**Digital steering servo, standard size**

**Who needs it**
- Drivers of radio-controlled cars who want quick steering in a chassis built for standard servos, used on wet grass and dusty tracks.

**Performance at 6 V**
- Stall torque 1.18 N m.
- Lasting torque 0.3 N m: 1.5 kg on a 20 mm arm.
- Unloaded speed 750 degrees a second.
- Travel 45 degrees each way for pulses of 1 to 2 ms, with end stops that bear the stall torque.
- Free play at the output no more than 0.5 degrees.

**Supply**
- 4.8 to 6 V from the receiver, at most 26 W. The connector bears 5 A.

**Must fit**
- Chassis opening 41.5 x 20.7 mm; four open slots 4.5 mm wide for rubber grommets, on 48.5 x 10 mm.
- At most 30 mm below the mounting face and 17 mm above it. Under the chassis there is 8 mm free beyond the lead end.
- Output axis 10.2 mm from the middle of the slots, toward the lead.
- Arms with a 23-tooth spline, 5.9 mm across and 4 mm long, held by an M3 screw.
- Three-way receiver plug, 2.54 mm pitch, 0.64 mm square pins, plus in the middle.

**Use and environment**
- Splashes and dust must stay out.
- The lead takes a 15 N pull without loading its connections inside.
- Mass no more than 65 g.
- The gears can be reached for cleaning with a screwdriver.

**Making**
- 20,000 a year.
- The maker is a precision shop for small machined and moulded parts. Its finest gear hob is module 0.3 and its smallest reamer is 2 mm.

The designer's answer:

**What the ratings ask of the gearing**

I choose a bought coreless motor, 16 mm across and 18 mm long: 23,200 rpm at 6 V, 11.4 mN m at 4.6 A, so about 2.47 mN m an ampere. For 750 degrees a second the ratio may be at most 23,200 x 6 / 750 = 185.6. I limit the current to 4 A, because on a reversal the motor's own voltage adds to the supply and the connector bears only 5 A. With 0.9 a stage over four stages, 1.18 N m then needs at least 1.18 / (0.00988 x 0.656) = 182. The window is narrow, and 184.9 lies in it.

**Why four stages**

The case is 20.2 mm wide, with 17.6 mm inside. At module 0.5 an output wheel of 32 teeth measures 16.7 mm over the tips and leaves about 0.4 mm to each wall. On a 12-tooth pinion that gives 2.67. Three stages in all would leave 8.3 for each of the other two; even a nine-tooth pinion of module 0.3 then needs a 75-tooth wheel, over 22 mm across. So there are four:

- 9 to 48, module 0.3
- 12 to 52, module 0.3
- 12 to 36, module 0.4
- 12 to 32, module 0.5

The pinions are shifted outward and the wheels inward by as much, so the centre distances stay standard.

**Finding room for the second pin**

The output, a centre pin and a far pin stand in one line, at X -10.2, 0.8 and 10.4 from the case's middle. The motor stands at 9.35, nearly under the far pin. To pass beside the motor's pinion, the far pin would have to move out to 12.1, and its wheel would then reach 20.1 where the wall begins at 19.1. Instead a turret on the gear deck covers the motor pinion and holds the far pin. The second wheel is a hat that runs round the turret, and a flat on the turret lets the first gear drop straight on to its pin.

**Teeth and pins at stall**

The last mesh carries 1.18 / 0.008 = 147 N along the pitch circle, or 157 N along the line of action. Over 3.65 mm of face, with a form factor of 0.3, the tooth root sees 147 / (3.65 x 0.5 x 0.3) = 270 MPa. The flanks see sqrt(43 N/mm x 115,000 / (3.14 x 0.75)) = 1,450 MPa. That rules out brass and soft steel, so the last two stages are hardened: 42CrMo4 pinions and third wheel, and an output gear of stainless 420. The second wheel is brass, but the same sum gives its flanks 890 MPa at stall, well above brass's yield strength; its wear has to be worked out, or the wheel hardened steel too. The fast first wheel is 7075 aluminium for low inertia.

Pinions and wheels are separate, because a hob can't run out beside a larger wheel. Each steel pinion's teeth are turned down at one end and pressed into a matching toothed hole. The pins are 2 mm, the smallest bore that can be reamed. The centre pin bends under at most 82 N x 6.35 mm, which is 660 MPa, so both pins are hardened needle rollers.

**Holding the output shaft**

Two 6 x 10 x 2.5 ball bearings stand 12.7 mm apart with the last mesh between them. With 59 N on a 20 mm arm the upper one takes up to 167 N, with 49 N on the lower; with the arm's force reversed the lower one takes up to 99 N. The static rating is 218 N. Plain bushes would fit, but at a friction of 0.15 they would cost up to (167 + 49) x 0.15 x 0.003 = 0.10 N m, a twelfth of the torque.

The output gear is metal-injection moulded with its spline, stop dog and pocket, then tapped, grooved, hobbed and hardened, and its journals ground. At this volume that saves cutting the spline and dog from bar. The dog meets lugs in the top cover at 90 degrees each way. At stall it presses 195 N on 1.9 x 2.3 mm, or 45 MPa. The controller stops at 65 degrees.

**A case that cools the motor**

At 0.3 N m the motor takes about 1 A and turns some 1.4 W into heat. A fully moulded case would keep this round the can. The middle of the case is therefore an aluminium 6063 extrusion that wraps the motor with 0.05 mm of play on diameter. Over some 6,200 mm² of case, at 10 W/m²K, the rise is 22 to 23 K.

The other three case parts are moulded in PA6-GF30, with 0.6 degrees of draft. The gear deck holds the motor, lower bearing and both pins, so one moulding sets the lower ends of all axes. Two pegs on the top cover bring the upper seats into line. Three brass bushes spread the pins' load in the plastic.

**Keeping water out**

A 0.8 mm cord lies in each of the three joints, in a groove 0.6 mm deep, squeezed 25%. A small ring seals each screw's shank. An O-ring in a shaft groove runs in a 6.4 mm bore at 12% squeeze; more would add drag. The lead passes a TPE strain relief squeezed into a notch of the aluminium.

**Feedback, board and wires**

A bought potentiometer sits under the deck. Its tang is gripped by crush ribs in an acetal insert in the output shaft, so gear play stays out of the reading. The FR4 board lies beside the motor on foam tape, with an H-bridge and a current shunt. The controller cuts a lasting stall to 1 A within 2 s. Motor and potentiometer wires have slack loops, so the bottom cover lifts off with the board.

**Assembly and cleaning**

1. One bush, the lower bearing, the pins and the motor go into the deck.
2. First gear, second gear, output and third gear drop on from above, greased.
3. The upper bearing is pressed on; shaft seal, joint seal and the top cover with its two bushes follow.
4. The potentiometer, mid case, strain relief and bottom cover with its board come from below.
5. Four 2 x 28 screws close everything.

For cleaning, the same four screws free the top cover. The upper bearing overlaps the third wheel by 1.4 mm, so output and third gear lift out together. This also draws the insert off the tang, and its crushed ribs may grip less afterwards.

**Check against the brief**

- Stall torque: 4 A gives 1.20 N m by calculation. The margin is 2% on an assumed efficiency; to be tested. If it falls short, the current limit must rise; 6 V over 1.4 ohm allows 4.29 A, or 25.7 W. At 4.8 V it is about 1.0 N m.
- Lasting torque: about 1 A; the temperature is to be tested.
- Speed: a miss is to be expected. 753 degrees a second leaves 0.4% for the drag of seal, gears and grease. A lower ratio with a higher current limit, or a faster motor, has to be worked out.
- Travel and stops: travel met, 45 degrees used and stops at 90. The lugs' faces see 45 MPa; bending at their roots has still to be worked out.
- Free play: missed. I expect 0.5 degrees from the teeth as hobbed and 0.25 from the bores, and about 1.3 at middle tolerances. The loop corrects the mean position, but the arm can still be rocked by hand. Ground bores would help, but these are too small to grind. The pin and bearing seats must therefore be bored after moulding and the gears' bores reamed tighter, with needle rollers sorted to them, so that the last two meshes can be hobbed closer. Whether that brings 0.5 degrees has to be worked out; it costs an operation on every deck and cover.
- Supply: met, 24 W and 4 A at the limit.
- Opening, slots, output axis, spline, screw and plug: met. The body is 40.8 x 20.2 mm in 41.5 x 20.7; slots 4.5 mm on 48.5 x 10, axis at 10.2, 23 teeth 5.9 x 4 mm, M3, and 2.54 mm pitch with plus in the middle.
- Height: met, 27.1 mm below the mounting face and 14.9 above.
- Lead end: met for the room under the chassis, and the way through the opening to be tried. With a soft boot the strain relief would stand out 6.4 mm, which leaves 1.6 mm for the ribbon to turn unless the boot bends with it. The boot would also have to go through the opening first. It is therefore left off, so that only the 1.8 mm collar stands out and 8 - 1.8 = 6.2 mm remain for the 1.3 mm ribbon; how the ribbon wears at the collar is to be tested. Case and collar still measure 40.8 + 1.8 = 42.6 mm against an opening of 41.5, so the servo has to be tipped in, lead end first; that is what must be tried.
- Splashes, dust and the 15 N pull: to be tested.
- Mass: to be weighed. The target estimate is 52 g and a sum of the pieces nearer 58 g, which leaves 7 g of the 65 for lead, wires and the board's components.
- Cleaning: met for reaching the gears with a screwdriver. Whether the insert still grips the tang without play after refitting is to be tested.
- Volume: moulding, extrusion and hobbing suit it; the machine hours for 20,000 aren't worked out.
- Hobs and reamers: met at module 0.3 and 2 mm, but the motor pinion's 1.52 mm D-shaped hole needs a broach.

Besides the brass wheel, two weak spots remain. The nine-tooth motor pinion, forced by the module 0.3 hob, has a tip land of only 0.09 mm. The upper bearing uses three quarters of its static rating at stall, which leaves little for a crash. Before release, a crash load must be agreed with the buyer and worked out for bearing, teeth and lugs, and a smaller tip circle for the pinion checked for contact ratio.

**Open points**

The model that follows doesn't have these changes yet, and they hold up the release:
- closer seats, bores, pins and meshes
- a ratio and current limit, or a motor, with speed to spare

design.py (build123d, millimetres) builds the pieces and their assembly, and ends with product, the parts list, where each made piece names the folder of its shop programs. Its other words: bodies: what moves as one, the first standing still; joins: how the copies of a body hold; joints: a tree, each at 0 in the pose drawn; stops: copies that meet at the end of a range; couples: gears, screws, belts and cables; cables: drawn only; order: each copy with the way it comes from, and how far; show: about six seconds of the product at work; yearly: how many are made in a year; spec: the ratings, loads, sizes and flows of such a product; drives: what moves each axis; tools: tool points with their payload; tolerances: datums, sizes and fits that matter, by piece. Part 1 of 2:

FILE: design.py
"""Standard-size digital steering servo: coreless motor, four metal spur stages, potentiometer feedback."""

import math

from build123d import *


# The servo's own frame: X along the case from its middle, away from the lead; Y across; Z up the shaft from the bottom face.

# Case
CASE_L, CASE_W, CASE_R = 40.8, 20.2, 1.2
WALL = 1.3
DRAFT, INNER_R = 0.6, 0.5
BAY_L, BAY_W, BAY_R = CASE_L - 2 * WALL, CASE_W - 2 * WALL, 1.0
MID_Z, DECK_Z, COVER_Z = 4.6, 20.2, 23.4
SCREW_X, SCREW_Y = 17.6, 7.3
SCREW_D, SCREW_L, SCREW_HEAD_D, SCREW_HEAD_H = 2.0, 28.0, 3.8, 0.9
SCREW_CLEAR, SCREW_PILOT, SCREW_BOSS_R = 2.2, 1.7, 1.8
CORNERS = [(sx * SCREW_X, sy * SCREW_Y) for sx in (-1, 1) for sy in (-1, 1)]
LIP_T, LIP_H, LIP_PLAY, LIP_LEAD, END_LIP_Y = 0.9, 1.0, 0.1, 0.3, 4.5
SEAL_CORD, GROOVE_W, GROOVE_H = 0.8, 1.0, 0.6  # squeezed 25%
LAND, INNER_LAND = 0.4, 0.5  # the seal groove's two walls, unbroken all round
RIM_WALL = LAND + GROOVE_W + INNER_LAND
PEG_X, PEG_Y, PEG_D, PEG_H, PEG_TIGHT = -4.2, 7.4, 1.5, 2.0, 0.01  # two pegs of the cover locate it in the deck
PEG_RIB_W, PEG_BOSS_W = 1.8, 3.2
PEGS = [(PEG_X, sign * PEG_Y) for sign in (-1, 1)]
SCREW_SEAL_CORD, SCREW_GLAND_D, SCREW_GLAND_H = 0.5, 2.8, 0.65  # squeezed 20% on the plain shank
SEAT_BAND, BUSH_BAND, PIN_BAND, SEAT_POSITION = 0.046, 0.037, 0.032, 0.112  # moulded seats and pegs: each way from the size as drawn, and the zone of their axes

# Axes
OUTPUT_X = -10.2
TRAVEL = 90  # each way from neutral

# Gear stages from the motor on: module, pinion teeth, wheel teeth, profile shift (pinion out, wheel in), backlash off the pinion's and the wheel's teeth
# As hobbed, the teeth leave 0.5 degrees of play at the output, and the gears' bores 0.25 more.
STAGES = [
    (0.3, 9, 48, 0.35, (0.0, 0.06)),
    (0.3, 12, 52, 0.3, (0.02, 0.02)),
    (0.4, 12, 36, 0.4, (0.015, 0.015)),
    (0.5, 12, 32, 0.3, (0.01, 0.01)),
]
PRESSURE_ANGLE = 20
CENTRES = [m * (pinion + wheel) / 2 for m, pinion, wheel, *_ in STAGES]
RATIOS = [wheel / pinion for _, pinion, wheel, *_ in STAGES]
PINIONS = [(m, teeth, shift, thin) for m, teeth, _, shift, (thin, _) in STAGES]
WHEELS = [(m, teeth, -shift, thin) for m, _, teeth, shift, (_, thin) in STAGES]
CENTRE_X = OUTPUT_X + CENTRES[3]
MOTOR_X, FAR_X = CENTRE_X + CENTRES[0], CENTRE_X + CENTRES[1]

# Top cover
FLANGE_Z, FLANGE_T, FLANGE_L, FLANGE_R = 27.1, 2.3, 54.4, 2.0
SLOT_PITCH_X, SLOT_PITCH_Y, SLOT_D, SLOT_MOUTH = 48.5, 10.0, 4.5, 2.6  # standard servo mount, for rubber grommets
RIB_W, RIB_H, SHOULDER_R = 1.4, 2.0, 0.4
MOUTH_R, FLANGE_BLEND, ROOF_BLEND = 0.35, 0.5, 0.3
SHOULDER = [(-CASE_L / 2, 33.0), (-17.0, 33.0), (-11.5, 35.0), (-6.0, 36.3), (0.0, 35.1), (10.0, 32.8), (CASE_L / 2, 30.5)]  # the sweep of the side walls' top
ROOF_Z, ROOF_FOOT_Z, ROOF_R, WAIST_X = 36.5, 30.0, 1.2, -2.0
ROOF_FOOT = (-21.5, 19.8, 8.95, 7.9)  # lead end, far end, half width, half width at the far end
ROOF_TOP = (-18.9, 16.0, 8.8, 8.2)
CROWN_HALF, LEDGE_DROP = 7.5, 1.4
SHIELD = [(-18.2, 5.6), (-14.0, 7.6), (-8.0, 8.1), (-2.0, 7.6), (5.3, 5.8)]
SHIELD_H = 0.3
BOSS_Z, BOSS_D, BOSS_FOOT_D = 37.6, 14.0, 14.8
RING_D, RING_BORE, RING_H = 10.4, 9.0, 0.25
BAR_LENGTHS, BAR_W, BAR_PITCH, BAR_H, BAR_END_X = (5.4, 4.8, 6.1, 7.4, 6.1), 1.1, 1.85, 0.15, 4.9
PANEL_END_X, PANEL_W, PANEL_DEPTH = 14.7, 14.2, 0.2
DIMPLE_X, DIMPLE_D, DIMPLE_DEPTH, PIP_D = 7.2, 2.6, 0.4, 1.0
CEILING_Z = 34.9
WHEEL_ROOM, WHEEL_ROOM_Z = 0.4, 33.5  # round the third wheel's tips, and over its end float
SHAFT_HOLE_D, SEAL_LEAD = 6.4, (0.25, 0.45)  # the shaft seal runs in this bore, behind a 30 degree lead-in
RACE_RELIEF_D, RACE_RELIEF_H = 8.8, 0.15
END_FLOAT = 0.15  # over the upper bearing, so that the case screws never clamp the balls
LUG_Z, LUG_L, LUG_WALL, LUG_INNER_Y = 30.9, 4.0, 1.4, 5.1  # the stop dog lies flat on 1.9 x 2.3 of a lug: 45 MPa under the stall torque

# Bottom cover
FLOOR_T, BOTTOM_EDGE_R = 1.0, 0.7
HEAD_SEAT_Z, HEAD_NOTCH_R = 1.0, 2.1
LEDGE_XS, LEDGE_W, LEDGE_Y, LEDGE_PLAY = (-14.4, -3.5), 0.8, 7.1, 0.2
POST_W, POST_Y = 0.9, 3.9

# Mid case
PORT_D, PORT_RING_R, PORT_MOUTH, HORN_ANGLE, PROFILE_R = 2.4, 2.6, 1.4, 35, 0.5
SEAT_PLAY, SEAT_STOCK, SEAT_LEAD = 0.05, 0.3, 0.3

# Gear deck
PLATE_T = 1.4
PLATE_Z = DECK_Z + PLATE_T
TURRET_D, TURRET_ROOM_D, TURRET_ROOM_Z, TURRET_Z = 6.6, 4.2, 24.8, 27.9
DROP_PLAY = 0.2  # between gear 1 and the turret's flat, so that it drops straight on to its pin
DECK_RIB_W, DECK_BOSS_Z = 1.0, 23.2
POT_Z, POT_BOSS_D, POT_BOSS_Z = 19.4, 3.2, 24.8

# Bought units
MOTOR_D, MOTOR_L, MOTOR_SHAFT_D, MOTOR_PILOT_D, MOTOR_PILOT_H = 16.0, 18.0, 1.5, 5.0, 1.0
MOTOR_SCREW_D, MOTOR_SCREW_L, MOTOR_SCREW_Y, MOTOR_THREAD_L = 1.6, 4.0, 5.0, 3.4
MOTOR_FLAT, MOTOR_TAG, MOTOR_OHMS = 0.2, (-2.0, 5.6), 1.3
POT_D, POT_H, POT_EAR_T, POT_PILOT_D, POT_PILOT_H = 9.4, 4.5, 1.0, 7.0, 0.6
POT_SHAFT_D, POT_TANG_W, POT_SCREW_Y, POT_SCREW_D, POT_SCREW_L = 2.5, 1.3, 7.0, 1.7, 5.0
POT_TAGS = [(-2.0 + 2.0 * k, -3.0) for k in range(3)]
POT_TAG_L = 1.5
BEARING_BORE, BEARING_D, BEARING_W = 6.0, 10.0, 2.5  # MR106, static rating 218 N
PIN_D = 2.0
CENTRE_PIN_L, FAR_PIN_L = 13.8, 9.8
SHAFT_SEAL_BORE, SHAFT_SEAL_CORD = 5.0, 0.8  # squeezed 12%

# Gear train, heights above the bottom face
RUNNING_PLAY = 0.02  # the hardened pinions' bores, too small to grind, stay as reamed
PRESS, BOND_PLAY = 0.02, 0.02  # tight, and free for retaining compound
BUSH_D, BUSH_L, BUSH_BOSS_D = 4.0, 2.2, 6.0
DECK_BUSH_Z, COVER_BUSH_Z, FAR_PIN_Z = 21.2, 33.3, 25.4
MOTOR_PINION_Z, MOTOR_PINION_L, MOTOR_PINION_BORE = 22.6, 2.0, MOTOR_SHAFT_D + BOND_PLAY
MOTOR_PINION_FLAT = MOTOR_PINION_BORE / 2 - MOTOR_FLAT
WHEEL_T = {1: 1.0, 2: 1.5, 3: 2.1}
WHEEL_Z = {1: 23.45, 2: 24.9, 3: 30.9}
PINION_Z = {1: 23.45, 2: 27.95, 3: 26.85}
PINION_L = {1: 3.35, 2: 5.15, 3: 6.25}  # end float 0.3 on the centre pin, 0.25 on the far pin
STUB_L = {1: 1.0, 2: 2.3, 3: 2.2}  # the end where a pinion's teeth are turned down to key into its wheel
STUB_D = {1: 3.9, 2: 5.2, 3: 6.4}
KEY_BORE = {1: 3.1, 2: 4.2, 3: 5.35}  # the hardened wheel stays clear of the pinion's root fillets
KEY_TIGHT = {1: PRESS, 2: PRESS, 3: 0.01}  # across each tooth and over the tips; less in the hardened wheel
KEY_LEAD = {1: 0.2, 2: 0.3, 3: 0.3}  # chamfer on the stub and in the wheel's hole
RUN_OUT = 0.03  # of a wheel's teeth to its toothed hole, on which it is hobbed
BORE_LEAD = 0.15
HAT_D, HAT_BORE, HAT_T, BRIM_RECESS_D, BRIM_RECESS_H = 9.2, 7.2, 2.15, 12.8, 0.6
HAT_H = PINION_Z[2] + STUB_L[2] - WHEEL_Z[2]

# Output gear
# At stall the last mesh gives 157 N midway between the bearings; with 59 N on the arm the upper one takes 170 N and the lower 100.
OUTPUT_Z, OUTPUT_T, HUB_D, HUB_CHAMFER = 26.8, 3.7, 6.7, 0.3
LOWER_BEARING_Z, UPPER_BEARING_Z = DECK_BOSS_Z - BEARING_W, 33.4
SHAFT_END_Z, SPLINE_D, SPLINE_L, SPLINE_CHAMFER = 42.0, 5.9, 4.0, (0.35, 0.7)
SPLINE_TEETH, SPLINE_ROOT_D, SPLINE_GAP = 23, 5.3, (0.14, 0.56)  # 23-tooth servo spline; a gap's width at root and tip
HORN_THREAD_D, HORN_THREAD_L, HORN_DRILL_D, HORN_DRILL_L = 3.0, 5.0, 2.5, 6.5  # M3 for the arm's screw
JOURNAL_D, LOWER_JOURNAL_D = BEARING_BORE + 0.005, BEARING_BORE  # ground k5 above, and js5 below, where it is pushed in by hand
SEAL_GROOVE_Z, SEAL_GROOVE_W = 36.45, 1.1
DOG_W, DOG_R, DOG_Z = 2.4, 7.1, 33.2  # the end stop
RECESS_D, RECESS_H, CORE_HOLE_D, CORE_HOLE_Z = 12.2, 2.2, 3.1, 32.0  # cored to even walls
DRIVE_D, DRIVE_FLATS, DRIVE_H = 4.4, 3.2, 2.2

# Potentiometer drive
DRIVE_WALL, DRIVE_TIGHT = 0.85, 0.06
CRUSH_RIB_R, CRUSH_RIB_PITCH, CRUSH, CRUSH_LEAD = 0.3, 1.4, 0.04, 0.7

# Board and pad
PAD_X, PAD_L, PAD_W, PAD_T, PAD_R = -9.8, 8.4, 10.0, 1.5, 1.5  # double-sided foam tape
BOARD_T, BOARD_START_X, BOARD_END_X, BOARD_W, BOARD_PLAY = 0.8, -17.9, 0.6, 15.2, 0.2
BOARD_Z = FLOOR_T + PAD_T
BOARD_TOP = BOARD_Z + BOARD_T  # 1.3 clear of the aluminium
LEAD_PADS = [(-15.2, y) for y in (-2.2, 0.0, 2.2)]  # signal, plus, minus
POT_PADS = [(x, -6.4) for x in (-13.2, -11.4, -9.6)]  # plus, wiper, minus
MOTOR_PADS = [(-0.8, -5.8), (-0.8, 5.8)]
POWER_HOLE_D, SIGNAL_HOLE_D = 0.9, 0.6
LOOP_Y, LOOP_R = 4.0, 2.15
MOTOR_LOOP_X, MOTOR_LOOP_Y, MOTOR_LOOP_Z, MOTOR_LOOP_R = 1.7, 6.6, 9.0, 3.0

# Lead, strain relief and plug
CORE_D, CORE_PITCH = 1.3, 1.3
RELIEF_Z, NECK_W = 5.9, 5.6
NECK_H = 2 * (RELIEF_Z - MID_Z)
NECK_SQUEEZE, RIBBON_WEB = 0.3, 0.6  # the notch squeezes the neck's wall 15 to 19%, which seals and grips the ribbon
COLLAR_W, COLLAR_H, COLLAR_L, COLLAR_BLEND = 7.4, 3.4, 1.8, 0.2
KEEPER_W, KEEPER_H, KEEPER_L = 7.0, 3.1, 1.0
PLUG_L, PLUG_W, PLUG_T, PLUG_PITCH = 14.2, 7.9, 2.6, 2.54  # three-way servo plug for 0.64 square pins
CONTACT_W, CONTACT_L, CRIMP_L, PLUG_NOSE = 1.7, 11.0, 3.0, 1.0
WINDOW_Z, WINDOW_L, WINDOW_DEPTH = 6.6, 1.8, 0.9
LEAD_PATH = [  # the ribbon's middle, and the way across it to the orange core
    ((-29.5, 0, 5), (0.4, -0.9, -0.3)), ((-31.5, -1.5, 3.5), (-0.7, 0, 0.8)), ((-32.5, -4.5, 2), (-1, -0.1, 0.3)), ((-32.5, -5, -2), (-1, 0, -0.1)),
    ((-31.5, -1, -8), (-1, 0.1, -0.1)), ((-31, 3, -11), (-0.4, 0.5, 0.8)), ((-33, 6, -12.5), (0.1, 0.4, 0.9)), ((-36.5, 7, -12), (0.2, 0.7, 0.7)),
    ((-41, 5.5, -10), (-0.1, 0.5, 0.8)), ((-44, 2, -9.5), (-0.2, -0.3, 0.9)), ((-43.5, -0.5, -11.5), (0.9, 0.2, 0.3)), ((-39.5, -0.5, -18), (0.4, 0.9, 0.2)),
    ((-40, 3, -29), (-0.4, 0.9, 0.3)), ((-42.5, 4.5, -35.5), (-0.1, 1, 0.2)), ((-46.5, 4.5, -38.5), (-0.1, 0.9, 0.5)), ((-50.5, 4, -36.5), (0.1, 1, 0.3)),
    ((-52.5, 2.5, -30.5), (-0.2, 1, 0.2)), ((-51.5, 0.5, -21), (-0.1, 0.9, 0.4)), ((-48.5, -2, -16), (0.1, 0.8, 0.6)), ((-46, -4.5, -14.5), (0.5, 0.6, 0.6)),
    ((-43, -8, -15), (0.7, 0, 0.8)), ((-41, -11.5, -19.5), (0.3, -0.8, 0.4)), ((-41.5, -13, -27), (0, -1, 0)), ((-41.5, -11.5, -34.5), (-0.5, -0.8, -0.3)),
    ((-41.5, -7.5, -42), (-0.9, -0.3, -0.3)), ((-40.5, -1.5, -51), (0.5, 0.7, 0.5)), ((-39.5, 4.5, -61), (0.9, 0.4, 0.3)), ((-39.5, 10, -70), (0.5, -0.7, -0.5)),
    ((-42, 12.5, -74.5), (0.4, -0.2, -0.9)),
]
PLUG_WAY = (-0.64, 0.64, -0.42)

HEEL = (CASE_L / 2 - BOTTOM_EDGE_R - (MID_Z - BOTTOM_EDGE_R) * math.tan(math.radians(DRAFT)), BOTTOM_EDGE_R)
TOE = (FLANGE_L / 2 - HEEL[0], FLANGE_Z - HEEL[1])
LEAN = math.atan2(*TOE) - math.asin(BOTTOM_EDGE_R / math.hypot(*TOE))
POSE = Plane(
    origin=(0, CASE_W, FLANGE_L / 2 * math.cos(LEAN) - FLANGE_Z * math.sin(LEAN)),
    x_dir=(0, -math.sin(LEAN), -math.cos(LEAN)),
    z_dir=(0, -math.cos(LEAN), math.sin(LEAN)),
).location

UP = (Align.CENTER, Align.CENTER, Align.MIN)
DOWN = (Align.CENTER, Align.CENTER, Align.MAX)


def level(z):
    return Plane.XY.offset(z)


def polar(r, angle):
    return r * math.cos(angle), r * math.sin(angle)


def tip_d(gear):
    m, teeth, shift, _ = gear
    return m * (teeth + 2 + 2 * shift)


def flank(gear, inside_d=None, outside_d=None, tight=0.0):
    """One involute flank from the root fillet to the tip: radius, and angle from the tooth's middle."""
    m, teeth, shift, thin = gear
    alpha = math.radians(PRESSURE_ANGLE)
    base = m * teeth / 2 * math.cos(alpha)
    low, high = (inside_d or tip_d(gear) - 4.1 * m) / 2, (outside_d or tip_d(gear)) / 2
    involute = lambda a: math.tan(a) - a
    half = (m * (math.pi / 2 + 2 * shift * math.tan(alpha)) - thin - tight) / (m * teeth) + involute(alpha)
    return [(r, half - involute(math.acos(min(base / r, 1)))) for r in (low + (high - low) * k / 4 for k in range(5))]


def toothed(gear, side=None, root=None):
    """A gear's face, with a tooth on +X and rounded roots."""
    side, pitch, root, edges = side or flank(gear), 2 * math.pi / gear[1], root or tip_d(gear) / 2 - 2.25 * gear[0], []
    (low, foot), (high, land) = side[0], side[-1]
    for k in range(gear[1]):
        a = k * pitch
        edges += [
            Edge.make_spline([Vector(*polar(r, a - t)) for r, t in side]),
            Edge.make_three_point_arc(polar(high, a - land), polar(high, a), polar(high, a + land)),
            Edge.make_spline([Vector(*polar(r, a + t)) for r, t in side[::-1]]),
            Edge.make_three_point_arc(polar(low, a + foot), polar(root, a + pitch / 2), polar(low, a + pitch - foot)),
        ]
    return Face(Wire(edges))


def key_outline(n):
    """The toothed hole of wheel n, tight on the flanks and tips of its pinion's turned-down teeth."""
    return toothed(PINIONS[n], flank(PINIONS[n], KEY_BORE[n], STUB_D[n] - KEY_TIGHT[n], KEY_TIGHT[n]), KEY_BORE[n] / 2)


def spline(foot_z, top_z):
    """The serrated end of the output shaft, with its draft."""
    with BuildPart() as part:
        for z in (foot_z, top_z):
            less = (z - foot_z) * math.tan(math.radians(DRAFT))
            root, tip = SPLINE_ROOT_D / 2 - less, SPLINE_D / 2 - less
            gap = [(tip, -SPLINE_GAP[1] / SPLINE_D), (root, -SPLINE_GAP[0] / SPLINE_ROOT_D), (root, SPLINE_GAP[0] / SPLINE_ROOT_D), (tip, SPLINE_GAP[1] / SPLINE_D)]
            with BuildSketch(level(z)):
                Polygon(*[polar(r, 2 * math.pi * k / SPLINE_TEETH + t) for k in range(SPLINE_TEETH) for r, t in gap], align=None)
        loft(ruled=True)
    return part.part


def turned(profile):
    """A solid of revolution about Z from (radius, z) corners."""
    with BuildPart() as part:
        with BuildSketch(Plane.XZ):
            Polygon(*profile, align=None)
        revolve(axis=Axis.Z)
    return part.part


def seal_course(inset):
    """A line round the case, so far inside its outer faces."""
    with BuildSketch() as course:
        RectangleRounded(CASE_L - 2 * inset, CASE_W - 2 * inset, BAY_R + WALL - inset)
    return course.sketch


def seal_groove(z):
    """The groove for a joint seal, from z upward."""
    with BuildPart() as groove:
        with BuildSketch(level(z)):
            add(seal_course(LAND))
            add(seal_course(LAND + GROOVE_W), mode=Mode.SUBTRACT)
        extrude(amount=GROOVE_H)
    return groove.part


def lips(root_z, joint_z, sides, ends):
    """Tongues that reach up or down from root_z past a joint and locate the next case part: (from x, to x) along both sides, and (sign of x, from y, to y) at the ends."""
    way = math.copysign(1, joint_z - root_z)
    tip_z = joint_z + way * LIP_H

    def section(edge):
        out, inner = edge - LIP_PLAY, edge - LIP_PLAY - LIP_T
        return [(inner, root_z), (edge + LIP_PLAY, root_z), (edge + LIP_PLAY, joint_z - way * GROOVE_H), (out, joint_z - way * GROOVE_H),
                (out, tip_z - way * LIP_LEAD), (out - LIP_LEAD, tip_z), (inner, tip_z)]

    with BuildPart() as tongues:
        for start, end in sides:
            for sign in (-1, 1):
                with BuildSketch(Plane.YZ.offset((start + end) / 2)):
                    Polygon(*[(sign * y, z) for y, z in section(BAY_W / 2)], align=None)
                extrude(amount=(end - start) / 2, both=True)
        for sign, start, end in ends:
            with BuildSketch(Plane.XZ.offset(-(start + end) / 2)):
                Polygon(*[(sign * x, z) for x, z in section(BAY_L / 2)], align=None)
            extrude(amount=(end - start) / 2, both=True)
    return tongues.part


def bay(mouth_z, floor_z, boss_r, wall):
    """The drafted, filleted room inside a case part, less its four corner bosses."""
    with BuildPart() as room:
        for z, inset in ((mouth_z, 0), (floor_z, abs(floor_z - mouth_z) * math.tan(math.radians(DRAFT)))):
            half_l, half_w = CASE_L / 2 - wall - inset, CASE_W / 2 - wall - inset
            with BuildSketch(level(z)) as plan:
                Rectangle(2 * half_l, 2 * half_w)
                with Locations(*[(x + math.copysign(boss_r, x), y + math.copysign(boss_r, y)) for x, y in CORNERS]):
                    RectangleRounded(4 * boss_r + 2 * inset, 4 * boss_r + 2 * inset, boss_r + inset, mode=Mode.SUBTRACT)
                fillet([v for v in plan.vertices() if min(half_l - abs(v.X), half_w - abs(v.Y)) < 0.01], INNER_R)
        loft(ruled=True)
        fillet(room.faces().sort_by(Axis.Z)[0 if floor_z < mouth_z else -1].edges(), INNER_R - 0.1)
    return room.part


def peg_bosses(z, width):
    """In plan, the two bosses that stand out from the side walls between output gear and gear 1."""
    with BuildSketch(level(z)) as bosses:
        with Locations(*[(x, y + math.copysign(width, y)) for x, y in PEGS]):
            SlotCenterToCenter(2 * width, width, rotation=90)
        Rectangle(CASE_L, CASE_W - WALL, mode=Mode.INTERSECT)
    return bosses.sketch


def roof_plan(z, start, end, half, end_half):
    """The roof in plan: straight to the waist, then narrowing in an arc."""
    with BuildSketch(level(z)) as plan:
        with BuildLine():
            Polyline((WAIST_X, -half), (start, -half), (start, half), (WAIST_X, half))
            TangentArc((WAIST_X, half), (end, end_half), tangent=(1, 0))
            Line((end, end_half), (end, -end_half))
            TangentArc((WAIST_X, -half), (end, -end_half), tangent=(1, 0))
        make_face()
        fillet([v for v in plan.vertices() if abs(v.X - WAIST_X) > 1], ROOF_R)
    return plan.sketch


def under_shoulder(drop):
    """All that lies under the side walls' sweep, lowered by drop."""
    sweep_line = [(x, z - drop) for x, z in SHOULDER]
    first, last = (sweep_line[0][0] - 1, sweep_line[0][1]), (sweep_line[-1][0] + 1, sweep_line[-1][1])
    with BuildPart() as below:
        with BuildSketch(Plane.XZ):
            with BuildLine():
                Spline(*sweep_line[1:], tangents=[(1, 0.1), (1, -0.22)])
                Polyline(sweep_line[-1], last, (last[0], DECK_Z), (first[0], DECK_Z), first, sweep_line[1])
            make_face()
        extrude(amount=CASE_W, both=True)
    return below.part


def cover_skin():
    """The top cover's outside, as one solid."""
    with BuildPart() as roof:
        loft([roof_plan(ROOF_FOOT_Z, *ROOF_FOOT), roof_plan(ROOF_Z, *ROOF_TOP)], ruled=True)
        fillet(roof.faces().sort_by(Axis.Z)[-1].edges(), ROOF_BLEND)
        split(bisect_by=Plane.YZ.offset(-CASE_L / 2 + 0.1), keep=Keep.TOP)
        with BuildPart(mode=Mode.SUBTRACT):  # the ledges beside the crown
            with BuildSketch(Plane.XZ):
                Polygon((WAIST_X, ROOF_Z - SHIELD_H), (CASE_L / 2, ROOF_Z - SHIELD_H - LEDGE_DROP), (CASE_L / 2, BOSS_Z), (WAIST_X, BOSS_Z), align=None)
            extrude(amount=CASE_W / 2, both=True)
            extrude(roof_plan(ROOF_FOOT_Z, ROOF_TOP[0], CASE_L / 2 + 2, ROOF_FOOT[2], 2 * CROWN_HALF - ROOF_TOP[3]), amount=BOSS_Z, dir=(0, 0, 1), mode=Mode.SUBTRACT)
    with BuildPart() as skin:
        with BuildSketch(level(FLANGE_Z)):
            RectangleRounded(CASE_L, CASE_W, SHOULDER_R)
        extrude(amount=ROOF_Z - FLANGE_Z, taper=DRAFT)
        add(under_shoulder(0), mode=Mode.INTERSECT)
        with BuildSketch(level(FLANGE_Z)):  # skirt
            RectangleRounded(CASE_L, CASE_W, CASE_R)
        extrude(amount=COVER_Z - FLANGE_Z, taper=DRAFT)
        add(roof.part)
        with BuildSketch(level(FLANGE_Z)):  # mounting flanges
            RectangleRounded(FLANGE_L, CASE_W, FLANGE_R)
        extrude(amount=FLANGE_T, taper=DRAFT)
        with BuildSketch(level(FLANGE_Z)) as slots:
            with GridLocations(SLOT_PITCH_X, SLOT_PITCH_Y, 2, 2):
                Circle(SLOT_D / 2)
            with GridLocations(FLANGE_L, SLOT_PITCH_Y, 2, 2):
                Rectangle(FLANGE_L - SLOT_PITCH_X, SLOT_MOUTH)
            with GridLocations(FLANGE_L + SLOT_D, SLOT_PITCH_Y, 2, 2):
                Rectangle(SLOT_D, SLOT_D)
            fillet([v for v in slots.vertices() if abs(abs(abs(v.Y) - SLOT_PITCH_Y / 2) - SLOT_MOUTH / 2) < 0.01], MOUTH_R)
        extrude(amount=FLANGE_T, mode=Mode.SUBTRACT)
        top, root = FLANGE_Z + FLANGE_T, CASE_L / 2 - WALL / 2
        foot = CASE_L / 2 - (FLANGE_T + FLANGE_BLEND) * math.tan(math.radians(DRAFT))
        with BuildSketch(Plane.XZ):  # blends at the flanges' roots
            with Locations((0, top + FLANGE_BLEND / 2)):
                Rectangle(2 * (foot + FLANGE_BLEND), FLANGE_BLEND)
                with Locations((0, FLANGE_BLEND / 2)), GridLocations(2 * (foot + FLANGE_BLEND), 0, 2, 1):
                    Circle(FLANGE_BLEND, mode=Mode.SUBTRACT)
        extrude(amount=CASE_W / 2 - SHOULDER_R, both=True)
        with BuildSketch(Plane.XZ):  # ribs; the far one ends under the lower shoulder
            Polygon((-FLANGE_L / 2 + 0.2, top), (-root, top), (-root, top + RIB_H), align=None)
            Polygon((FLANGE_L / 2 - 0.2, top), (root, top + RIB_H / 2), (root, top), align=None)
        extrude(amount=RIB_W / 2, both=True)
        with BuildSketch(level(ROOF_Z)):  # shield
            with BuildLine():
                for sign in (-1, 1):
                    Spline(*[(x, sign * y) for x, y in SHIELD])
                for x, y in (SHIELD[0], SHIELD[-1]):
                    Line((x, -y), (x, y))
            make_face()
        extrude(amount=SHIELD_H)
        with BuildSketch(level(ROOF_Z + SHIELD_H)):  # five low bars
            for k, length in enumerate(BAR_LENGTHS):
                with Locations((BAR_END_X - length / 2, (k - 2) * BAR_PITCH)):
                    Rectangle(length, BAR_W)
        extrude(amount=BAR_H)
        with Locations((OUTPUT_X, 0, ROOF_Z + SHIELD_H)):  # shaft boss and its ring
            Cone(BOSS_FOOT_D / 2, BOSS_D / 2, BOSS_Z - ROOF_Z - SHIELD_H, align=UP)
        with BuildSketch(level(BOSS_Z)):
            with Locations((OUTPUT_X, 0)):
                Circle(RING_D / 2)
                Circle(RING_BORE / 2, mode=Mode.SUBTRACT)
        extrude(amount=RING_H)
        with Locations(((SHIELD[-1][0] + PANEL_END_X) / 2, 0, ROOF_Z)):  # label panel and dimple
            Box(PANEL_END_X - SHIELD[-1][0], PANEL_W, PANEL_DEPTH, align=DOWN, mode=Mode.SUBTRACT)
        with Locations((DIMPLE_X, 0, ROOF_Z - PANEL_DEPTH)):
            Hole(DIMPLE_D / 2, DIMPLE_DEPTH)
            Cone(PIP_D / 2, PIP_D / 3, DIMPLE_DEPTH, align=DOWN)
    return skin.part


def make_top_cover():
    mouth, seat = UPPER_BEARING_Z + END_FLOAT, BEARING_D / 2
    seat_top, bore = mouth + BEARING_W, SHAFT_HOLE_D / 2
    relief, peg_r = seat_top + RACE_RELIEF_H, (PEG_D + PEG_TIGHT) / 2
    inset = lambda plan: (plan[0] + WALL, plan[1] - 1.5 * WALL, plan[2] - WALL, CROWN_HALF - WALL)
    with BuildPart() as room:
        loft([roof_plan(FLANGE_Z + 1, *inset(ROOF_FOOT)), roof_plan(CEILING_Z, *inset(ROOF_TOP))], ruled=True)
        add(under_shoulder(WALL + 0.2))
        with BuildSketch(level(WHEEL_ROOM_Z)):  # relief in the shoulders for the third wheel
            with Locations((CENTRE_X, 0)):
                Circle(tip_d(WHEELS[2]) / 2 + WHEEL_ROOM)
        extrude(amount=WHEEL_Z[3] - WHEEL_ROOM_Z, taper=-DRAFT)
        add(bay(COVER_Z, CEILING_Z, SCREW_BOSS_R, WALL), mode=Mode.INTERSECT)
        with Locations((OUTPUT_X, 0, mouth)):  # bearing boss
            Cone(seat + WALL, seat + WALL + 0.1, ROOF_Z - mouth, align=UP, mode=Mode.SUBTRACT)
        with Locations(*[(x, 0, COVER_BUSH_Z + 0.2) for x in (CENTRE_X, FAR_X)]):  # bush bosses
            Cylinder(BUSH_BOSS_D / 2, BUSH_L, align=UP, mode=Mode.SUBTRACT)
        extrude(peg_bosses(COVER_Z, PEG_RIB_W), amount=ROOF_Z - COVER_Z, taper=-DRAFT, mode=Mode.SUBTRACT)
        with BuildSketch(level(LUG_Z)):  # stop lugs, cored beside the wall and backed by the pegs' ribs
            for sign in (-1, 1):
                with Locations((OUTPUT_X + DOG_W / 2 + LUG_L / 2, sign * (LUG_INNER_Y + CASE_W / 4))):
                    Rectangle(LUG_L, CASE_W / 2)
                    with Locations((LUG_WALL - LUG_L / 2, sign * LUG_WALL)):
                        Rectangle(LUG_L / 2, CASE_W / 2, align=(Align.MIN, Align.CENTER), mode=Mode.SUBTRACT)
        extrude(amount=ROOF_Z - LUG_Z, taper=-DRAFT, mode=Mode.SUBTRACT)
    with BuildPart() as cover:
        add(cover_skin())
        add(room.part, mode=Mode.SUBTRACT)
        with Locations((OUTPUT_X, 0)):  # bearing seat, and the bore for the shaft seal
            add(turned([(0, mouth), (seat + LIP_LEAD, mouth), (seat, mouth + LIP_LEAD), (seat, seat_top), (RACE_RELIEF_D / 2, seat_top), (RACE_RELIEF_D / 2, relief),
                        (bore + SEAL_LEAD[0], relief), (bore, relief + SEAL_LEAD[1]), (bore, BOSS_Z), (0, BOSS_Z)]), mode=Mode.SUBTRACT)
        with Locations(*[(x, 0, COVER_BUSH_Z) for x in (CENTRE_X, FAR_X)]):
            Cylinder(BUSH_D / 2 - PRESS, BUSH_L, align=UP, mode=Mode.SUBTRACT)
        with Locations(*[(x, y, COVER_Z - PEG_H) for x, y in PEGS]):
            add(turned([(0, 0), (peg_r - LIP_LEAD, 0), (peg_r, LIP_LEAD), (peg_r, PEG_H), (0, PEG_H)]))
        for x, y in CORNERS:  # pilots for the case screws, cored deeper under the high shoulder
            with Locations(Location((x, y, COVER_Z), (180, 0, 0))):
                CounterSinkHole(SCREW_PILOT / 2, SCREW_CLEAR / 2, (SHOULDER[0][1] - WALL if x < 0 else HEAD_SEAT_Z + SCREW_L + 0.6) - COVER_Z)
    return cover.part


def make_gear_deck():
    """The plate between motor and gears, with the lower bearing in its own plane."""
    boss_r, gap = BEARING_D / 2 + WALL, PEG_RIB_W / 2 + LIP_LEAD
    flat_x, lip_x = CENTRE_X + tip_d(WHEELS[0]) / 2 + DROP_PLAY, SCREW_X - SCREW_BOSS_R - INNER_R - LIP_PLAY
    ends = [(sign, -END_LIP_Y, END_LIP_Y) for sign in (-1, 1)]
    with BuildPart() as deck:
        with BuildSketch(level(COVER_Z)):
            RectangleRounded(CASE_L, CASE_W, CASE_R)
        extrude(amount=DECK_Z - COVER_Z, taper=DRAFT)
        add(bay(COVER_Z, PLATE_Z, SCREW_CLEAR / 2 + 1, RIM_WALL), mode=Mode.SUBTRACT)
        add(lips(PLATE_Z, COVER_Z, [(-lip_x, PEG_X - gap), (PEG_X + gap, lip_x)], ends))
        add(lips(PLATE_Z, DECK_Z, [(-7.5, 3.0)], ends))
        extrude(peg_bosses(PLATE_Z, PEG_BOSS_W), amount=DECK_BOSS_Z - PLATE_Z)
        with Locations(*[(x, y, COVER_Z) for x, y in PEGS]):
            Hole(PEG_D / 2, PEG_H + LIP_LEAD)
        with Locations((OUTPUT_X, 0, PLATE_Z)):  # bearing boss
            Cylinder(boss_r, DECK_BOSS_Z - PLATE_Z, align=UP)
        with Locations((CENTRE_X, 0, PLATE_Z)):  # bush boss
            Cylinder(BUSH_BOSS_D / 2, DECK_BOSS_Z - PLATE_Z, align=UP)
        with Locations((CENTRE_X, 0, PLATE_Z)):  # rib along the line of centres, to the end wall
            Box(CENTRE_X + BAY_L / 2, DECK_RIB_W, DECK_BOSS_Z - PLATE_Z, align=(Align.MAX, Align.CENTER, Align.MIN))
        with Locations(*[(OUTPUT_X, y, PLATE_Z) for y in (-POT_SCREW_Y, POT_SCREW_Y)]):  # bosses and pad for the potentiometer
            Cone(POT_BOSS_D / 2, POT_BOSS_D / 2 - 0.1, POT_BOSS_Z - PLATE_Z, align=UP)
        with BuildSketch(level(POT_Z)):
            with Locations((OUTPUT_X, 0)):
                Circle(boss_r)
                SlotCenterToCenter(2 * POT_SCREW_Y, POT_BOSS_D, rotation=90)
        extrude(amount=DECK_Z - POT_Z)
        with BuildPart():  # turret over the motor pinion, flatted and open toward gear 1
            with Locations((FAR_X, 0, PLATE_Z)):
                Cone(TURRET_D / 2 + 0.1, TURRET_D / 2, TURRET_Z - PLATE_Z, align=UP)
            split(bisect_by=Plane(origin=(flat_x, 0, WHEEL_Z[1]), z_dir=(1, 0, -math.radians(DRAFT))), keep=Keep.TOP)
        add([seal_groove(DECK_Z), seal_groove(COVER_Z - GROOVE_H), turret_room(), lower_seat()], mode=Mode.SUBTRACT)
        with Locations((FAR_X, 0, TURRET_Z)):
            CounterSinkHole((PIN_D - PRESS) / 2, PIN_D / 2 + BORE_LEAD, TURRET_Z - FAR_PIN_Z)
        with Locations((CENTRE_X, 0, DECK_BUSH_Z)):
            Cylinder(BUSH_D / 2 - PRESS, BUSH_L, align=UP, mode=Mode.SUBTRACT)
        with Locations(*[(MOTOR_X, y, PLATE_Z) for y in (-MOTOR_SCREW_Y, MOTOR_SCREW_Y)]):
            Hole(MOTOR_SCREW_D / 2 + 0.1, PLATE_T)
        with Locations(*[Location((OUTPUT_X, y, POT_Z), (180, 0, 0)) for y in (-POT_SCREW_Y, POT_SCREW_Y)]):
            Hole(0.4 * POT_SCREW_D, POT_SCREW_L - POT_EAR_T + 0.6)
        with Locations(*[(x, y, COVER_Z) for x, y in CORNERS]):
            Hole(SCREW_CLEAR / 2, COVER_Z - DECK_Z)
    return deck.part


def turret_room():
    """The motor's pilot seat, and the room for its pinion."""
    seat, room = MOTOR_PILOT_D / 2 + 0.02, TURRET_ROOM_D / 2
    return Pos(MOTOR_X, 0) * turned([(0, DECK_Z), (seat + LIP_LEAD, DECK_Z), (seat, DECK_Z + LIP_LEAD), (seat, PLATE_Z),
                                     (room + 0.1, MOTOR_PINION_Z), (room, TURRET_ROOM_Z), (0, TURRET_ROOM_Z)])


def lower_seat():
    """The lower bearing's seat and, in line with it, the potentiometer's pilot seat."""
    seat, pilot, relief = (BEARING_D - PRESS) / 2, POT_PILOT_D / 2 + 0.03, LOWER_BEARING_Z - RACE_RELIEF_H
    return Pos(OUTPUT_X, 0) * turned([(0, POT_Z), (pilot, POT_Z), (pilot, relief), (RACE_RELIEF_D / 2, relief), (RACE_RELIEF_D / 2, LOWER_BEARING_Z), (seat, LOWER_BEARING_Z),
                                      (seat, DECK_BOSS_Z - LIP_LEAD), (seat + LIP_LEAD, DECK_BOSS_Z), (0, DECK_BOSS_Z)])


def mid_profile(seat_d):
    """The extruded section: a sleeve with a motor cradle and two screw channels at the lead end."""
    cradle = MOTOR_D / 2 + WALL
    with BuildSketch() as bays:
        RectangleRounded(BAY_L, BAY_W, BAY_R)
        with Locations((MOTOR_X, 0)):
            Circle(cradle, mode=Mode.SUBTRACT)
            Circle(seat_d / 2)
        with BuildSketch():  # the cradle opens toward the far end
            Polygon((MOTOR_X, 0), *[(MOTOR_X + CASE_W, sign * CASE_W * math.tan(math.radians(HORN_ANGLE))) for sign in (-1, 1)], align=None)
            RectangleRounded(BAY_L, BAY_W, BAY_R, mode=Mode.INTERSECT)
        for x, y in CORNERS[:2]:
            with Locations((x - PORT_RING_R, y + math.copysign(PORT_RING_R, y))):
                RectangleRounded(4 * PORT_RING_R, 4 * PORT_RING_R, PORT_RING_R, mode=Mode.SUBTRACT)
            with Locations(Location((x, y), -math.copysign(45, y))):
                Circle(PORT_D / 2)
                Rectangle(2 * PORT_RING_R, PORT_MOUTH, align=(Align.MIN, Align.CENTER))
        wedges = [v for v in bays.vertices() if abs(abs(v.Y) - BAY_W / 2) < 0.01 and abs(math.hypot(v.X - MOTOR_X, v.Y) - cradle) < 0.01]
        fillet(wedges, PROFILE_R)
    with BuildSketch() as profile:
        RectangleRounded(CASE_L, CASE_W, CASE_R)
        add(bays.sketch, mode=Mode.SUBTRACT)
    return profile.sketch


def make_mid_case():
    with BuildPart() as case:
        extrude(level(MID_Z) * mid_profile(MOTOR_D + SEAT_PLAY), amount=DECK_Z - MID_Z)
        with Locations((MOTOR_X, 0, DECK_Z)):
            CounterSinkHole((MOTOR_D + SEAT_PLAY) / 2, (MOTOR_D + SEAT_PLAY) / 2 + SEAT_LEAD, 1)
        with Locations((-CASE_L / 2, 0, RELIEF_Z)):  # notch for the strain relief
            Box(3 * WALL, NECK_W, NECK_H, mode=Mode.SUBTRACT)
    return case.part


def make_bottom_cover():
    with BuildPart() as cover:
        with BuildSketch(level(MID_Z)):
            RectangleRounded(CASE_L, CASE_W, CASE_R)
        extrude(amount=-MID_Z, taper=DRAFT)
        fillet(cover.edges().group_by(Axis.Z)[0], BOTTOM_EDGE_R)
        step_z = HEAD_SEAT_Z + FLOOR_T
        add(bay(MID_Z, FLOOR_T, SCREW_CLEAR / 2 + 1, RIM_WALL), mode=Mode.SUBTRACT)
        with BuildSketch(level(FLOOR_T)):
            with Locations(*[(x + math.copysign(HEAD_NOTCH_R, x), y + math.copysign(HEAD_NOTCH_R, y)) for x, y in CORNERS]):
                RectangleRounded(4 * HEAD_NOTCH_R + 2 * FLOOR_T, 4 * HEAD_NOTCH_R + 2 * FLOOR_T, HEAD_NOTCH_R + FLOOR_T)
            Rectangle(BAY_L, BAY_W, mode=Mode.INTERSECT)
        extrude(amount=step_z - FLOOR_T)
        with BuildSketch():  # corner notches for the screw heads
            with Locations(*[(x + math.copysign(HEAD_NOTCH_R, x), y + math.copysign(HEAD_NOTCH_R, y)) for x, y in CORNERS]):
                RectangleRounded(4 * HEAD_NOTCH_R, 4 * HEAD_NOTCH_R, HEAD_NOTCH_R)
        extrude(amount=HEAD_SEAT_Z, mode=Mode.SUBTRACT)
        beside = KEEPER_W / 2 + LIP_PLAY
        add(lips(FLOOR_T, MID_Z, [(x - LEDGE_W / 2, x + LEDGE_W / 2) for x in LEDGE_XS], [(1, -END_LIP_Y, END_LIP_Y), (-1, -END_LIP_Y, -beside), (-1, beside, END_LIP_Y)]))
        add(seal_groove(MID_Z - GROOVE_H), mode=Mode.SUBTRACT)
        with Locations(*[(x, sign * (LEDGE_Y + BAY_W / 2) / 2, FLOOR_T) for x in LEDGE_XS for sign in (-1, 1)]):  # ledges under the board
            Box(LEDGE_W, BAY_W / 2 - LEDGE_Y, BOARD_Z - LEDGE_PLAY - FLOOR_T, align=UP)
        with Locations(*[(BOARD_END_X + BOARD_PLAY + POST_W / 2, y, FLOOR_T) for y in (-POST_Y, POST_Y)]):  # posts that locate the board, with the lips
            Box(POST_W, POST_W, BOARD_TOP - FLOOR_T, align=UP)
        chamfer(cover.edges().filter_by_position(Axis.Z, BOARD_TOP - 0.01, BOARD_TOP + 0.01).filter_by(Axis.Y).group_by(Axis.X)[0], LIP_LEAD)
        with Locations(*[Location((x, y, HEAD_SEAT_Z), (180, 0, 0)) for x, y in CORNERS]):  # screw holes with their seals' glands
            CounterBoreHole(SCREW_CLEAR / 2, SCREW_GLAND_D / 2, SCREW_GLAND_H, MID_Z)
    return cover.part


def ribbon_slot(low, high):
    with BuildPart() as slot:
        with BuildSketch(level(low)):
            Rectangle(2 * CORE_PITCH, RIBBON_WEB)
            with GridLocations(CORE_PITCH, 0, 3, 1):
                Circle(CORE_D / 2)
        extrude(amount=high - low)
    return slot.part


def make_strain_relief():
    """Along Z from the outside of the case wall: collar outside, neck in the notch, keeper inside."""
    with BuildPart() as relief:
        with BuildSketch():
            RectangleRounded(COLLAR_W, COLLAR_H, 0.5)
        extrude(amount=COLLAR_L)
        fillet(relief.edges().group_by(Axis.Z)[0], COLLAR_BLEND)
        fillet(relief.faces().filter_by(Plane.XY).group_by(Axis.Z)[1][0].outer_wire().edges(), COLLAR_BLEND)
        Box(NECK_W + NECK_SQUEEZE, NECK_H + NECK_SQUEEZE, WALL, align=DOWN)
        with BuildSketch(level(-WALL)):  # flush with the neck where it lies on the bottom cover
            with Locations((0, (NECK_H + NECK_SQUEEZE - KEEPER_H) / 2)):
                RectangleRounded(KEEPER_W, KEEPER_H, 0.5)
        extrude(amount=-KEEPER_L)
        add(ribbon_slot(-WALL - KEEPER_L, COLLAR_L), mode=Mode.SUBTRACT)
    return relief.part


def output_profile(stock=0.0):
    """The output gear's shaft, from its lower end to the foot of the spline: radius, and height above the wheel's underside. stock: left on the journals, with draft."""
    low, high, hub, foot = LOWER_JOURNAL_D / 2 + stock, JOURNAL_D / 2 + stock, HUB_D / 2, SHAFT_END_Z - SPLINE_L
    corners = [(0, LOWER_BEARING_Z), (LOWER_JOURNAL_D / 2 - LIP_LEAD, LOWER_BEARING_Z), (low, LOWER_BEARING_Z + LIP_LEAD + stock), (low + stock / 2, DECK_BOSS_Z), (hub, DECK_BOSS_Z),
               (hub + 0.05, OUTPUT_Z + RECESS_H), (hub + HUB_CHAMFER, OUTPUT_Z + OUTPUT_T), (hub + 0.03, OUTPUT_Z + OUTPUT_T + HUB_CHAMFER), (hub, UPPER_BEARING_Z),
               (high + stock / 2, UPPER_BEARING_Z), (high, foot - 0.2), (SPLINE_D / 2 + 0.01, foot), (0, foot)]
    return [(r, z - OUTPUT_Z) for r, z in corners]


def spline_end():
    """The spline with its end tapered."""
    end, r, (across, along) = SHAFT_END_Z - OUTPUT_Z, SPLINE_D / 2, SPLINE_CHAMFER
    with BuildPart() as part:
        add(spline(end - SPLINE_L, end))
        add(turned([(r - across, end), (r + across, end - 2 * along), (r + across, end)]), mode=Mode.SUBTRACT)
    return part.part


def flatted(d, flats, z=0.0):
    """A circle with two flats, so far apart across Y."""
    with BuildSketch(level(z)) as outline:
        Circle(d / 2)
        Rectangle(d, flats, mode=Mode.INTERSECT)
    return outline.sketch


def output_moulding(wheel, stock=0.0):
    """The output gear round the given wheel, with all that its mould forms."""
    foot, hub = LOWER_BEARING_Z - OUTPUT_Z, HUB_D / 2
    with BuildPart() as gear:
        add(wheel)
        add(turned([(hub, 0), (RECESS_D / 2, 0), (RECESS_D / 2 - 0.05, RECESS_H - HUB_CHAMFER), (RECESS_D / 2 - HUB_CHAMFER, RECESS_H),
                    (hub + HUB_CHAMFER, RECESS_H), (hub, RECESS_H - HUB_CHAMFER)]), mode=Mode.SUBTRACT)
        add(turned(output_profile(stock)))
        add(spline_end())
        with BuildSketch(level(OUTPUT_T)):  # stop dog
            Circle(DOG_R)
            Rectangle(DOG_R, DOG_W, align=(Align.MAX, Align.CENTER), mode=Mode.INTERSECT)
        extrude(amount=DOG_Z - OUTPUT_Z - OUTPUT_T, taper=DRAFT)
        extrude(flatted(DRIVE_D, DRIVE_FLATS, foot), amount=DRIVE_H, mode=Mode.SUBTRACT)  # pocket for the potentiometer drive
        with Locations((0, 0, foot + DRIVE_H)):
            Cone(CORE_HOLE_D / 2, CORE_HOLE_D / 2 - 0.15, CORE_HOLE_Z - LOWER_BEARING_Z - DRIVE_H, align=UP, mode=Mode.SUBTRACT)
    return gear.part


def make_output_gear():
    with BuildPart() as wheel:
        extrude(toothed(WHEELS[3]), amount=OUTPUT_T)
    with BuildPart() as gear:
        add(output_moulding(wheel.part))
        with Locations((0, 0, SHAFT_END_Z - OUTPUT_Z)):
            CounterSinkHole(HORN_THREAD_D / 2, HORN_THREAD_D / 2 + 0.2, HORN_THREAD_L, 90)
            Hole(HORN_DRILL_D / 2, HORN_DRILL_L)
        with BuildSketch(level(SEAL_GROOVE_Z - OUTPUT_Z)):  # groove for the shaft seal
            Circle(HUB_D / 2)
            Circle(SHAFT_SEAL_BORE / 2, mode=Mode.SUBTRACT)
        extrude(amount=SEAL_GROOVE_W, mode=Mode.SUBTRACT)
    return gear.part


def make_potentiometer_drive():
    """Grips the potentiometer's tang without play, by four crush ribs that run right through; the tang enters at z = 0."""
    rib_y = POT_TANG_W / 2 - CRUSH + CRUSH_RIB_R
    slot_d, slot_flats = DRIVE_D - 2 * DRIVE_WALL, DRIVE_FLATS - 2 * DRIVE_WALL
    with BuildPart() as drive:
        extrude(flatted(DRIVE_D + DRIVE_TIGHT, DRIVE_FLATS + DRIVE_TIGHT), amount=DRIVE_H)
        chamfer(drive.edges().group_by(Axis.Z)[-1], LIP_LEAD)
        extrude(flatted(slot_d, slot_flats), amount=DRIVE_H, mode=Mode.SUBTRACT)
        chamfer(drive.faces().sort_by(Axis.Z)[0].inner_wires()[0].edges(), LIP_LEAD)
        with Locations((0, 0, LIP_LEAD)), GridLocations(CRUSH_RIB_PITCH, 2 * rib_y, 2, 2):
            add(turned([(0, 0), (CRUSH_RIB_R / 3, 0), (CRUSH_RIB_R, CRUSH_LEAD), (CRUSH_RIB_R, DRIVE_H - LIP_LEAD), (0, DRIVE_H - LIP_LEAD)]))
    return drive.part


def make_motor_pinion():
    """Its D-shaped hole slides on to the motor shaft's flat, down to the flat's end."""
    with BuildPart() as pinion:
        extrude(toothed(PINIONS[0]), amount=MOTOR_PINION_L)
        with BuildSketch():
            Circle(MOTOR_PINION_BORE / 2)
            with Locations((MOTOR_PINION_FLAT, 0)):
                Rectangle(MOTOR_PINION_BORE, MOTOR_PINION_BORE, align=(Align.MIN, Align.CENTER), mode=Mode.SUBTRACT)
        extrude(amount=MOTOR_PINION_L, mode=Mode.SUBTRACT)
    return pinion.part


def pinion(n):
    """A steel pinion with its stub at z = 0."""
    stub, outside, bore = STUB_D[n] / 2, tip_d(PINIONS[n]), (PIN_D + RUNNING_PLAY) / 2
    with BuildPart() as part:
        extrude(toothed(PINIONS[n]), amount=PINION_L[n])
        add(turned([(stub - KEY_LEAD[n], 0), (outside, 0), (outside, STUB_L[n]), (stub, STUB_L[n]), (stub, KEY_LEAD[n])]), mode=Mode.SUBTRACT)
        with Locations((0, 0, PINION_L[n]), Rot(180, 0, 0)):
            CounterSinkHole(bore, bore + BORE_LEAD, PINION_L[n], 90)
    return part.part


def key_hole(n, length):
    """Wheel n's toothed hole, with a lead-in at the top, where the pinion enters."""
    r, lead = KEY_BORE[n] / 2, KEY_LEAD[n]
    with BuildPart() as hole:
        extrude(key_outline(n), amount=length)
        add(turned([(0, length - r - lead), (r + lead, length), (0, length)]))
    return hole.part


def make_first_pinion():
    return pinion(1)


def make_second_pinion():
    return pinion(2)

def make_third_pinion():
    return pinion(3)


def make_first_wheel():
    with BuildPart() as wheel:
        extrude(toothed(WHEELS[0]), amount=WHEEL_T[1])
        add(key_hole(1, WHEEL_T[1]), mode=Mode.SUBTRACT)
    return wheel.part


def make_second_wheel():
    """Hat-shaped, so that it runs low round the deck's turret."""
    with BuildPart() as wheel:
        extrude(toothed(WHEELS[1]), amount=WHEEL_T[2])
        Cylinder(HAT_D / 2, HAT_H, align=UP)
        Cylinder(HAT_BORE / 2, HAT_H - HAT_T, align=UP, mode=Mode.SUBTRACT)
        Cylinder(BRIM_RECESS_D / 2, BRIM_RECESS_H, align=UP, mode=Mode.SUBTRACT)
        add(key_hole(2, HAT_H), mode=Mode.SUBTRACT)
    return wheel.part


def make_third_wheel():
    with BuildPart() as wheel:
        extrude(toothed(WHEELS[2]), amount=WHEEL_T[3])
        add(key_hole(3, WHEEL_T[3]), mode=Mode.SUBTRACT)
    return wheel.part


def make_pin_bush():
    """Knurled outside, with a lead-in at z = 0 and the pin's mouth at the top."""
    r = (PIN_D + BOND_PLAY) / 2
    return turned([(r, 0), (BUSH_D / 2 - LIP_LEAD, 0), (BUSH_D / 2, LIP_LEAD), (BUSH_D / 2, BUSH_L), (r + BORE_LEAD, BUSH_L), (r, BUSH_L - BORE_LEAD)])


def board_plan():
    with BuildSketch() as plan:
        with Locations(((BOARD_START_X + BOARD_END_X) / 2, 0)):
            RectangleRounded(BOARD_END_X - BOARD_START_X, BOARD_W, 0.5)
        r = SCREW_CLEAR / 2 + 1 + BOARD_PLAY
        with Locations(*[(x - r, y + math.copysign(r, y)) for x, y in CORNERS[:2]]):
            RectangleRounded(4 * r, 4 * r, r, mode=Mode.SUBTRACT)
    return plan.sketch


def make_control_board():
    with BuildPart() as board:
        extrude(board_plan(), amount=BOARD_T)
        with Locations(*LEAD_PADS, *MOTOR_PADS):
            Hole(POWER_HOLE_D / 2)
        with Locations(*POT_PADS):
            Hole(SIGNAL_HOLE_D / 2)
    return board.part


def make_board_pad():
    with BuildPart() as pad:
        with BuildSketch():
            RectangleRounded(PAD_L, PAD_W, PAD_R)
        extrude(amount=PAD_T)
    return pad.part


def make_motor_case():
    """Mounting face at z = 0."""
    with BuildPart() as case:
        Cylinder(MOTOR_D / 2, MOTOR_L, align=DOWN)
        chamfer(case.edges().filter_by(GeomType.CIRCLE), LIP_LEAD)
        Cylinder(MOTOR_PILOT_D / 2, MOTOR_PILOT_H, align=UP)
        with Locations((0, 0, MOTOR_PILOT_H)):
            Hole(MOTOR_SHAFT_D / 2 + 0.02, MOTOR_L)
        with Locations(*[(0, y) for y in (-MOTOR_SCREW_Y, MOTOR_SCREW_Y)]):
            Hole(MOTOR_SCREW_D / 2, MOTOR_THREAD_L)
        with Locations(*[(MOTOR_TAG[0], sign * MOTOR_TAG[1], -MOTOR_L) for sign in (-1, 1)]):
            Box(0.3, 1.5, 1.0, align=DOWN)
    return case.part


def make_motor_rotor():
    with BuildPart() as rotor:
        with Locations((0, 0, MOTOR_PILOT_H - MOTOR_L)):
            Cylinder(MOTOR_SHAFT_D / 2, MOTOR_L - MOTOR_PILOT_H + MOTOR_PINION_Z + MOTOR_PINION_L - DECK_Z, align=UP)
        chamfer(rotor.edges().filter_by(GeomType.CIRCLE), 0.1)
        with Locations((MOTOR_SHAFT_D / 2 - MOTOR_FLAT, 0, MOTOR_PINION_Z - DECK_Z)):
            Box(MOTOR_SHAFT_D, MOTOR_SHAFT_D, MOTOR_PINION_L, align=(Align.MIN, Align.CENTER, Align.MIN), mode=Mode.SUBTRACT)
    return rotor.part


def make_potentiometer_body():
    """Mounting face at z = 0."""
    with BuildPart() as body:
        Cylinder(POT_D / 2, POT_H, align=DOWN)
        Cylinder(POT_PILOT_D / 2, POT_PILOT_H, align=UP)
        chamfer(body.edges().sort_by(Axis.Z)[-1], LIP_LEAD)
        with BuildSketch():
            SlotCenterToCenter(2 * POT_SCREW_Y, POT_BOSS_D, rotation=90)
        extrude(amount=-POT_EAR_T)
        with Locations(*[(0, y) for y in (-POT_SCREW_Y, POT_SCREW_Y)]):
            Hole(POT_SCREW_D / 2 + 0.1, POT_EAR_T)
        with Locations((0, 0, POT_PILOT_H)):
            Hole(POT_SHAFT_D / 2 + 0.02, POT_H)
        with Locations(*[(x, y, -POT_H) for x, y in POT_TAGS]):
            Box(0.9, 0.3, POT_TAG_L, align=DOWN)
    return body.part


def make_potentiometer_shaft():
    tang_z = LOWER_BEARING_Z - LIP_LEAD - POT_Z
    with BuildPart() as shaft:
        with Locations((0, 0, POT_PILOT_H - POT_H)):
            Cylinder(POT_SHAFT_D / 2, POT_H - POT_PILOT_H + tang_z + DRIVE_H, align=UP)
        chamfer(shaft.edges().filter_by(GeomType.CIRCLE), 0.2)
        with Locations(*[(0, sign * (POT_TANG_W + POT_SHAFT_D) / 2, tang_z) for sign in (-1, 1)]):
            Box(POT_SHAFT_D, POT_SHAFT_D, DRIVE_H, align=UP, mode=Mode.SUBTRACT)
    return shaft.part


def bearing_ring(outer):
    """One ring of a ball bearing, standing on z = 0."""
    a, b, width, wall, edge = BEARING_BORE / 2, BEARING_D / 2, BEARING_W, (BEARING_D - BEARING_BORE) / 8, 0.1
    if outer:
        return turned([(b - wall, 0), (b - edge, 0), (b, edge), (b, width - edge), (b - edge, width), (b - wall, width)])
    return turned([(a + edge, 0), (a + wall, 0), (a + wall, 0.4), (b - wall - 0.03, 0.4), (b - wall - 0.03, width - 0.4), (a + wall, width - 0.4),
                   (a + wall, width), (a + edge, width), (a, width - edge), (a, edge)])


def make_upper_bearing_inner():
    return bearing_ring(False)


def make_upper_bearing_outer():
    return bearing_ring(True)


def make_lower_bearing_inner():
    return bearing_ring(False)


def make_lower_bearing_outer():
    return bearing_ring(True)


def pin(length):
    with BuildPart() as part:
        Cylinder(PIN_D / 2, length, align=UP)
        chamfer(part.edges().filter_by(GeomType.CIRCLE), 0.2)
    return part.part


def make_centre_pin():
    return pin(CENTRE_PIN_L)


def make_far_pin():
    return pin(FAR_PIN_L)


def screw(d, length, head_d, head_h, point):
    """A cross-recessed pan-head screw; it bears at z = 0."""
    with BuildPart() as part:
        Cylinder(head_d / 2, head_h, align=UP)
        fillet(part.edges().sort_by(Axis.Z)[-1], head_h / 2)
        add(turned([(0, 0), (d / 2, 0), (d / 2, point[1] - length), (point[0] / 2, -length), (0, -length)]))
        with BuildSketch(level(head_h)):
            Rectangle(d, d / 4)
            Rectangle(d / 4, d)
        extrude(amount=-0.7 * head_h, mode=Mode.SUBTRACT)
    return part.part


def make_case_screw():
    return screw(SCREW_D, SCREW_L, SCREW_HEAD_D, SCREW_HEAD_H, (1.4, 0.5))


def make_motor_screw():
    return screw(MOTOR_SCREW_D, MOTOR_SCREW_L, 3.2, 1.3, (1.2, 0.2))


def make_potentiometer_screw():
    return screw(POT_SCREW_D, POT_SCREW_L, 3.2, 1.4, (0.3, 1.4))


def make_shaft_seal():
    with BuildPart() as ring:
        Torus((SHAFT_SEAL_BORE + SHAFT_SEAL_CORD) / 2, SHAFT_SEAL_CORD / 2)
    return ring.part


def make_joint_seal():
    """An O-ring as it lies in its groove."""
    with BuildPart() as ring:
        with BuildSketch(Plane.YZ):
            with Locations((CASE_W / 2 - LAND - GROOVE_W / 2, 0)):
                Circle(SEAL_CORD / 2)
        sweep(path=seal_course(LAND + GROOVE_W / 2).wire())
    return ring.part


def make_screw_seal():
    with BuildPart() as ring:
        Torus((SCREW_D + SCREW_SEAL_CORD) / 2, SCREW_SEAL_CORD / 2)
    return ring.part


def make_plug_housing():
    """The wires enter at z = 0."""
    with BuildPart() as plug:
        Box(PLUG_W, PLUG_T, PLUG_L, align=UP)
        chamfer(plug.edges().filter_by(Axis.Z).group_by(Axis.Y)[0], 0.4)  # keyed by two bevels
        with GridLocations(PLUG_PITCH, 0, 3, 1):
            Box(CONTACT_W, CONTACT_W, PLUG_L - PLUG_NOSE, align=UP, mode=Mode.SUBTRACT)
            Box(1, 1, PLUG_L, align=UP, mode=Mode.SUBTRACT)
        with Locations((0, PLUG_T / 2, WINDOW_Z)):  # window for the contacts' latches
            Box(PLUG_W, 2 * WINDOW_DEPTH, WINDOW_L, align=UP, mode=Mode.SUBTRACT)
    return plug.part


def make_plug_contact():
    with BuildPart() as contact:
        Box(CONTACT_W, CONTACT_W, CONTACT_L, align=UP)
        Hole(CORE_D / 2, CRIMP_L)
        with Locations((0, 0, CONTACT_L)):
            Box(0.7, 0.7, 6, align=DOWN, mode=Mode.SUBTRACT)
    return contact.part
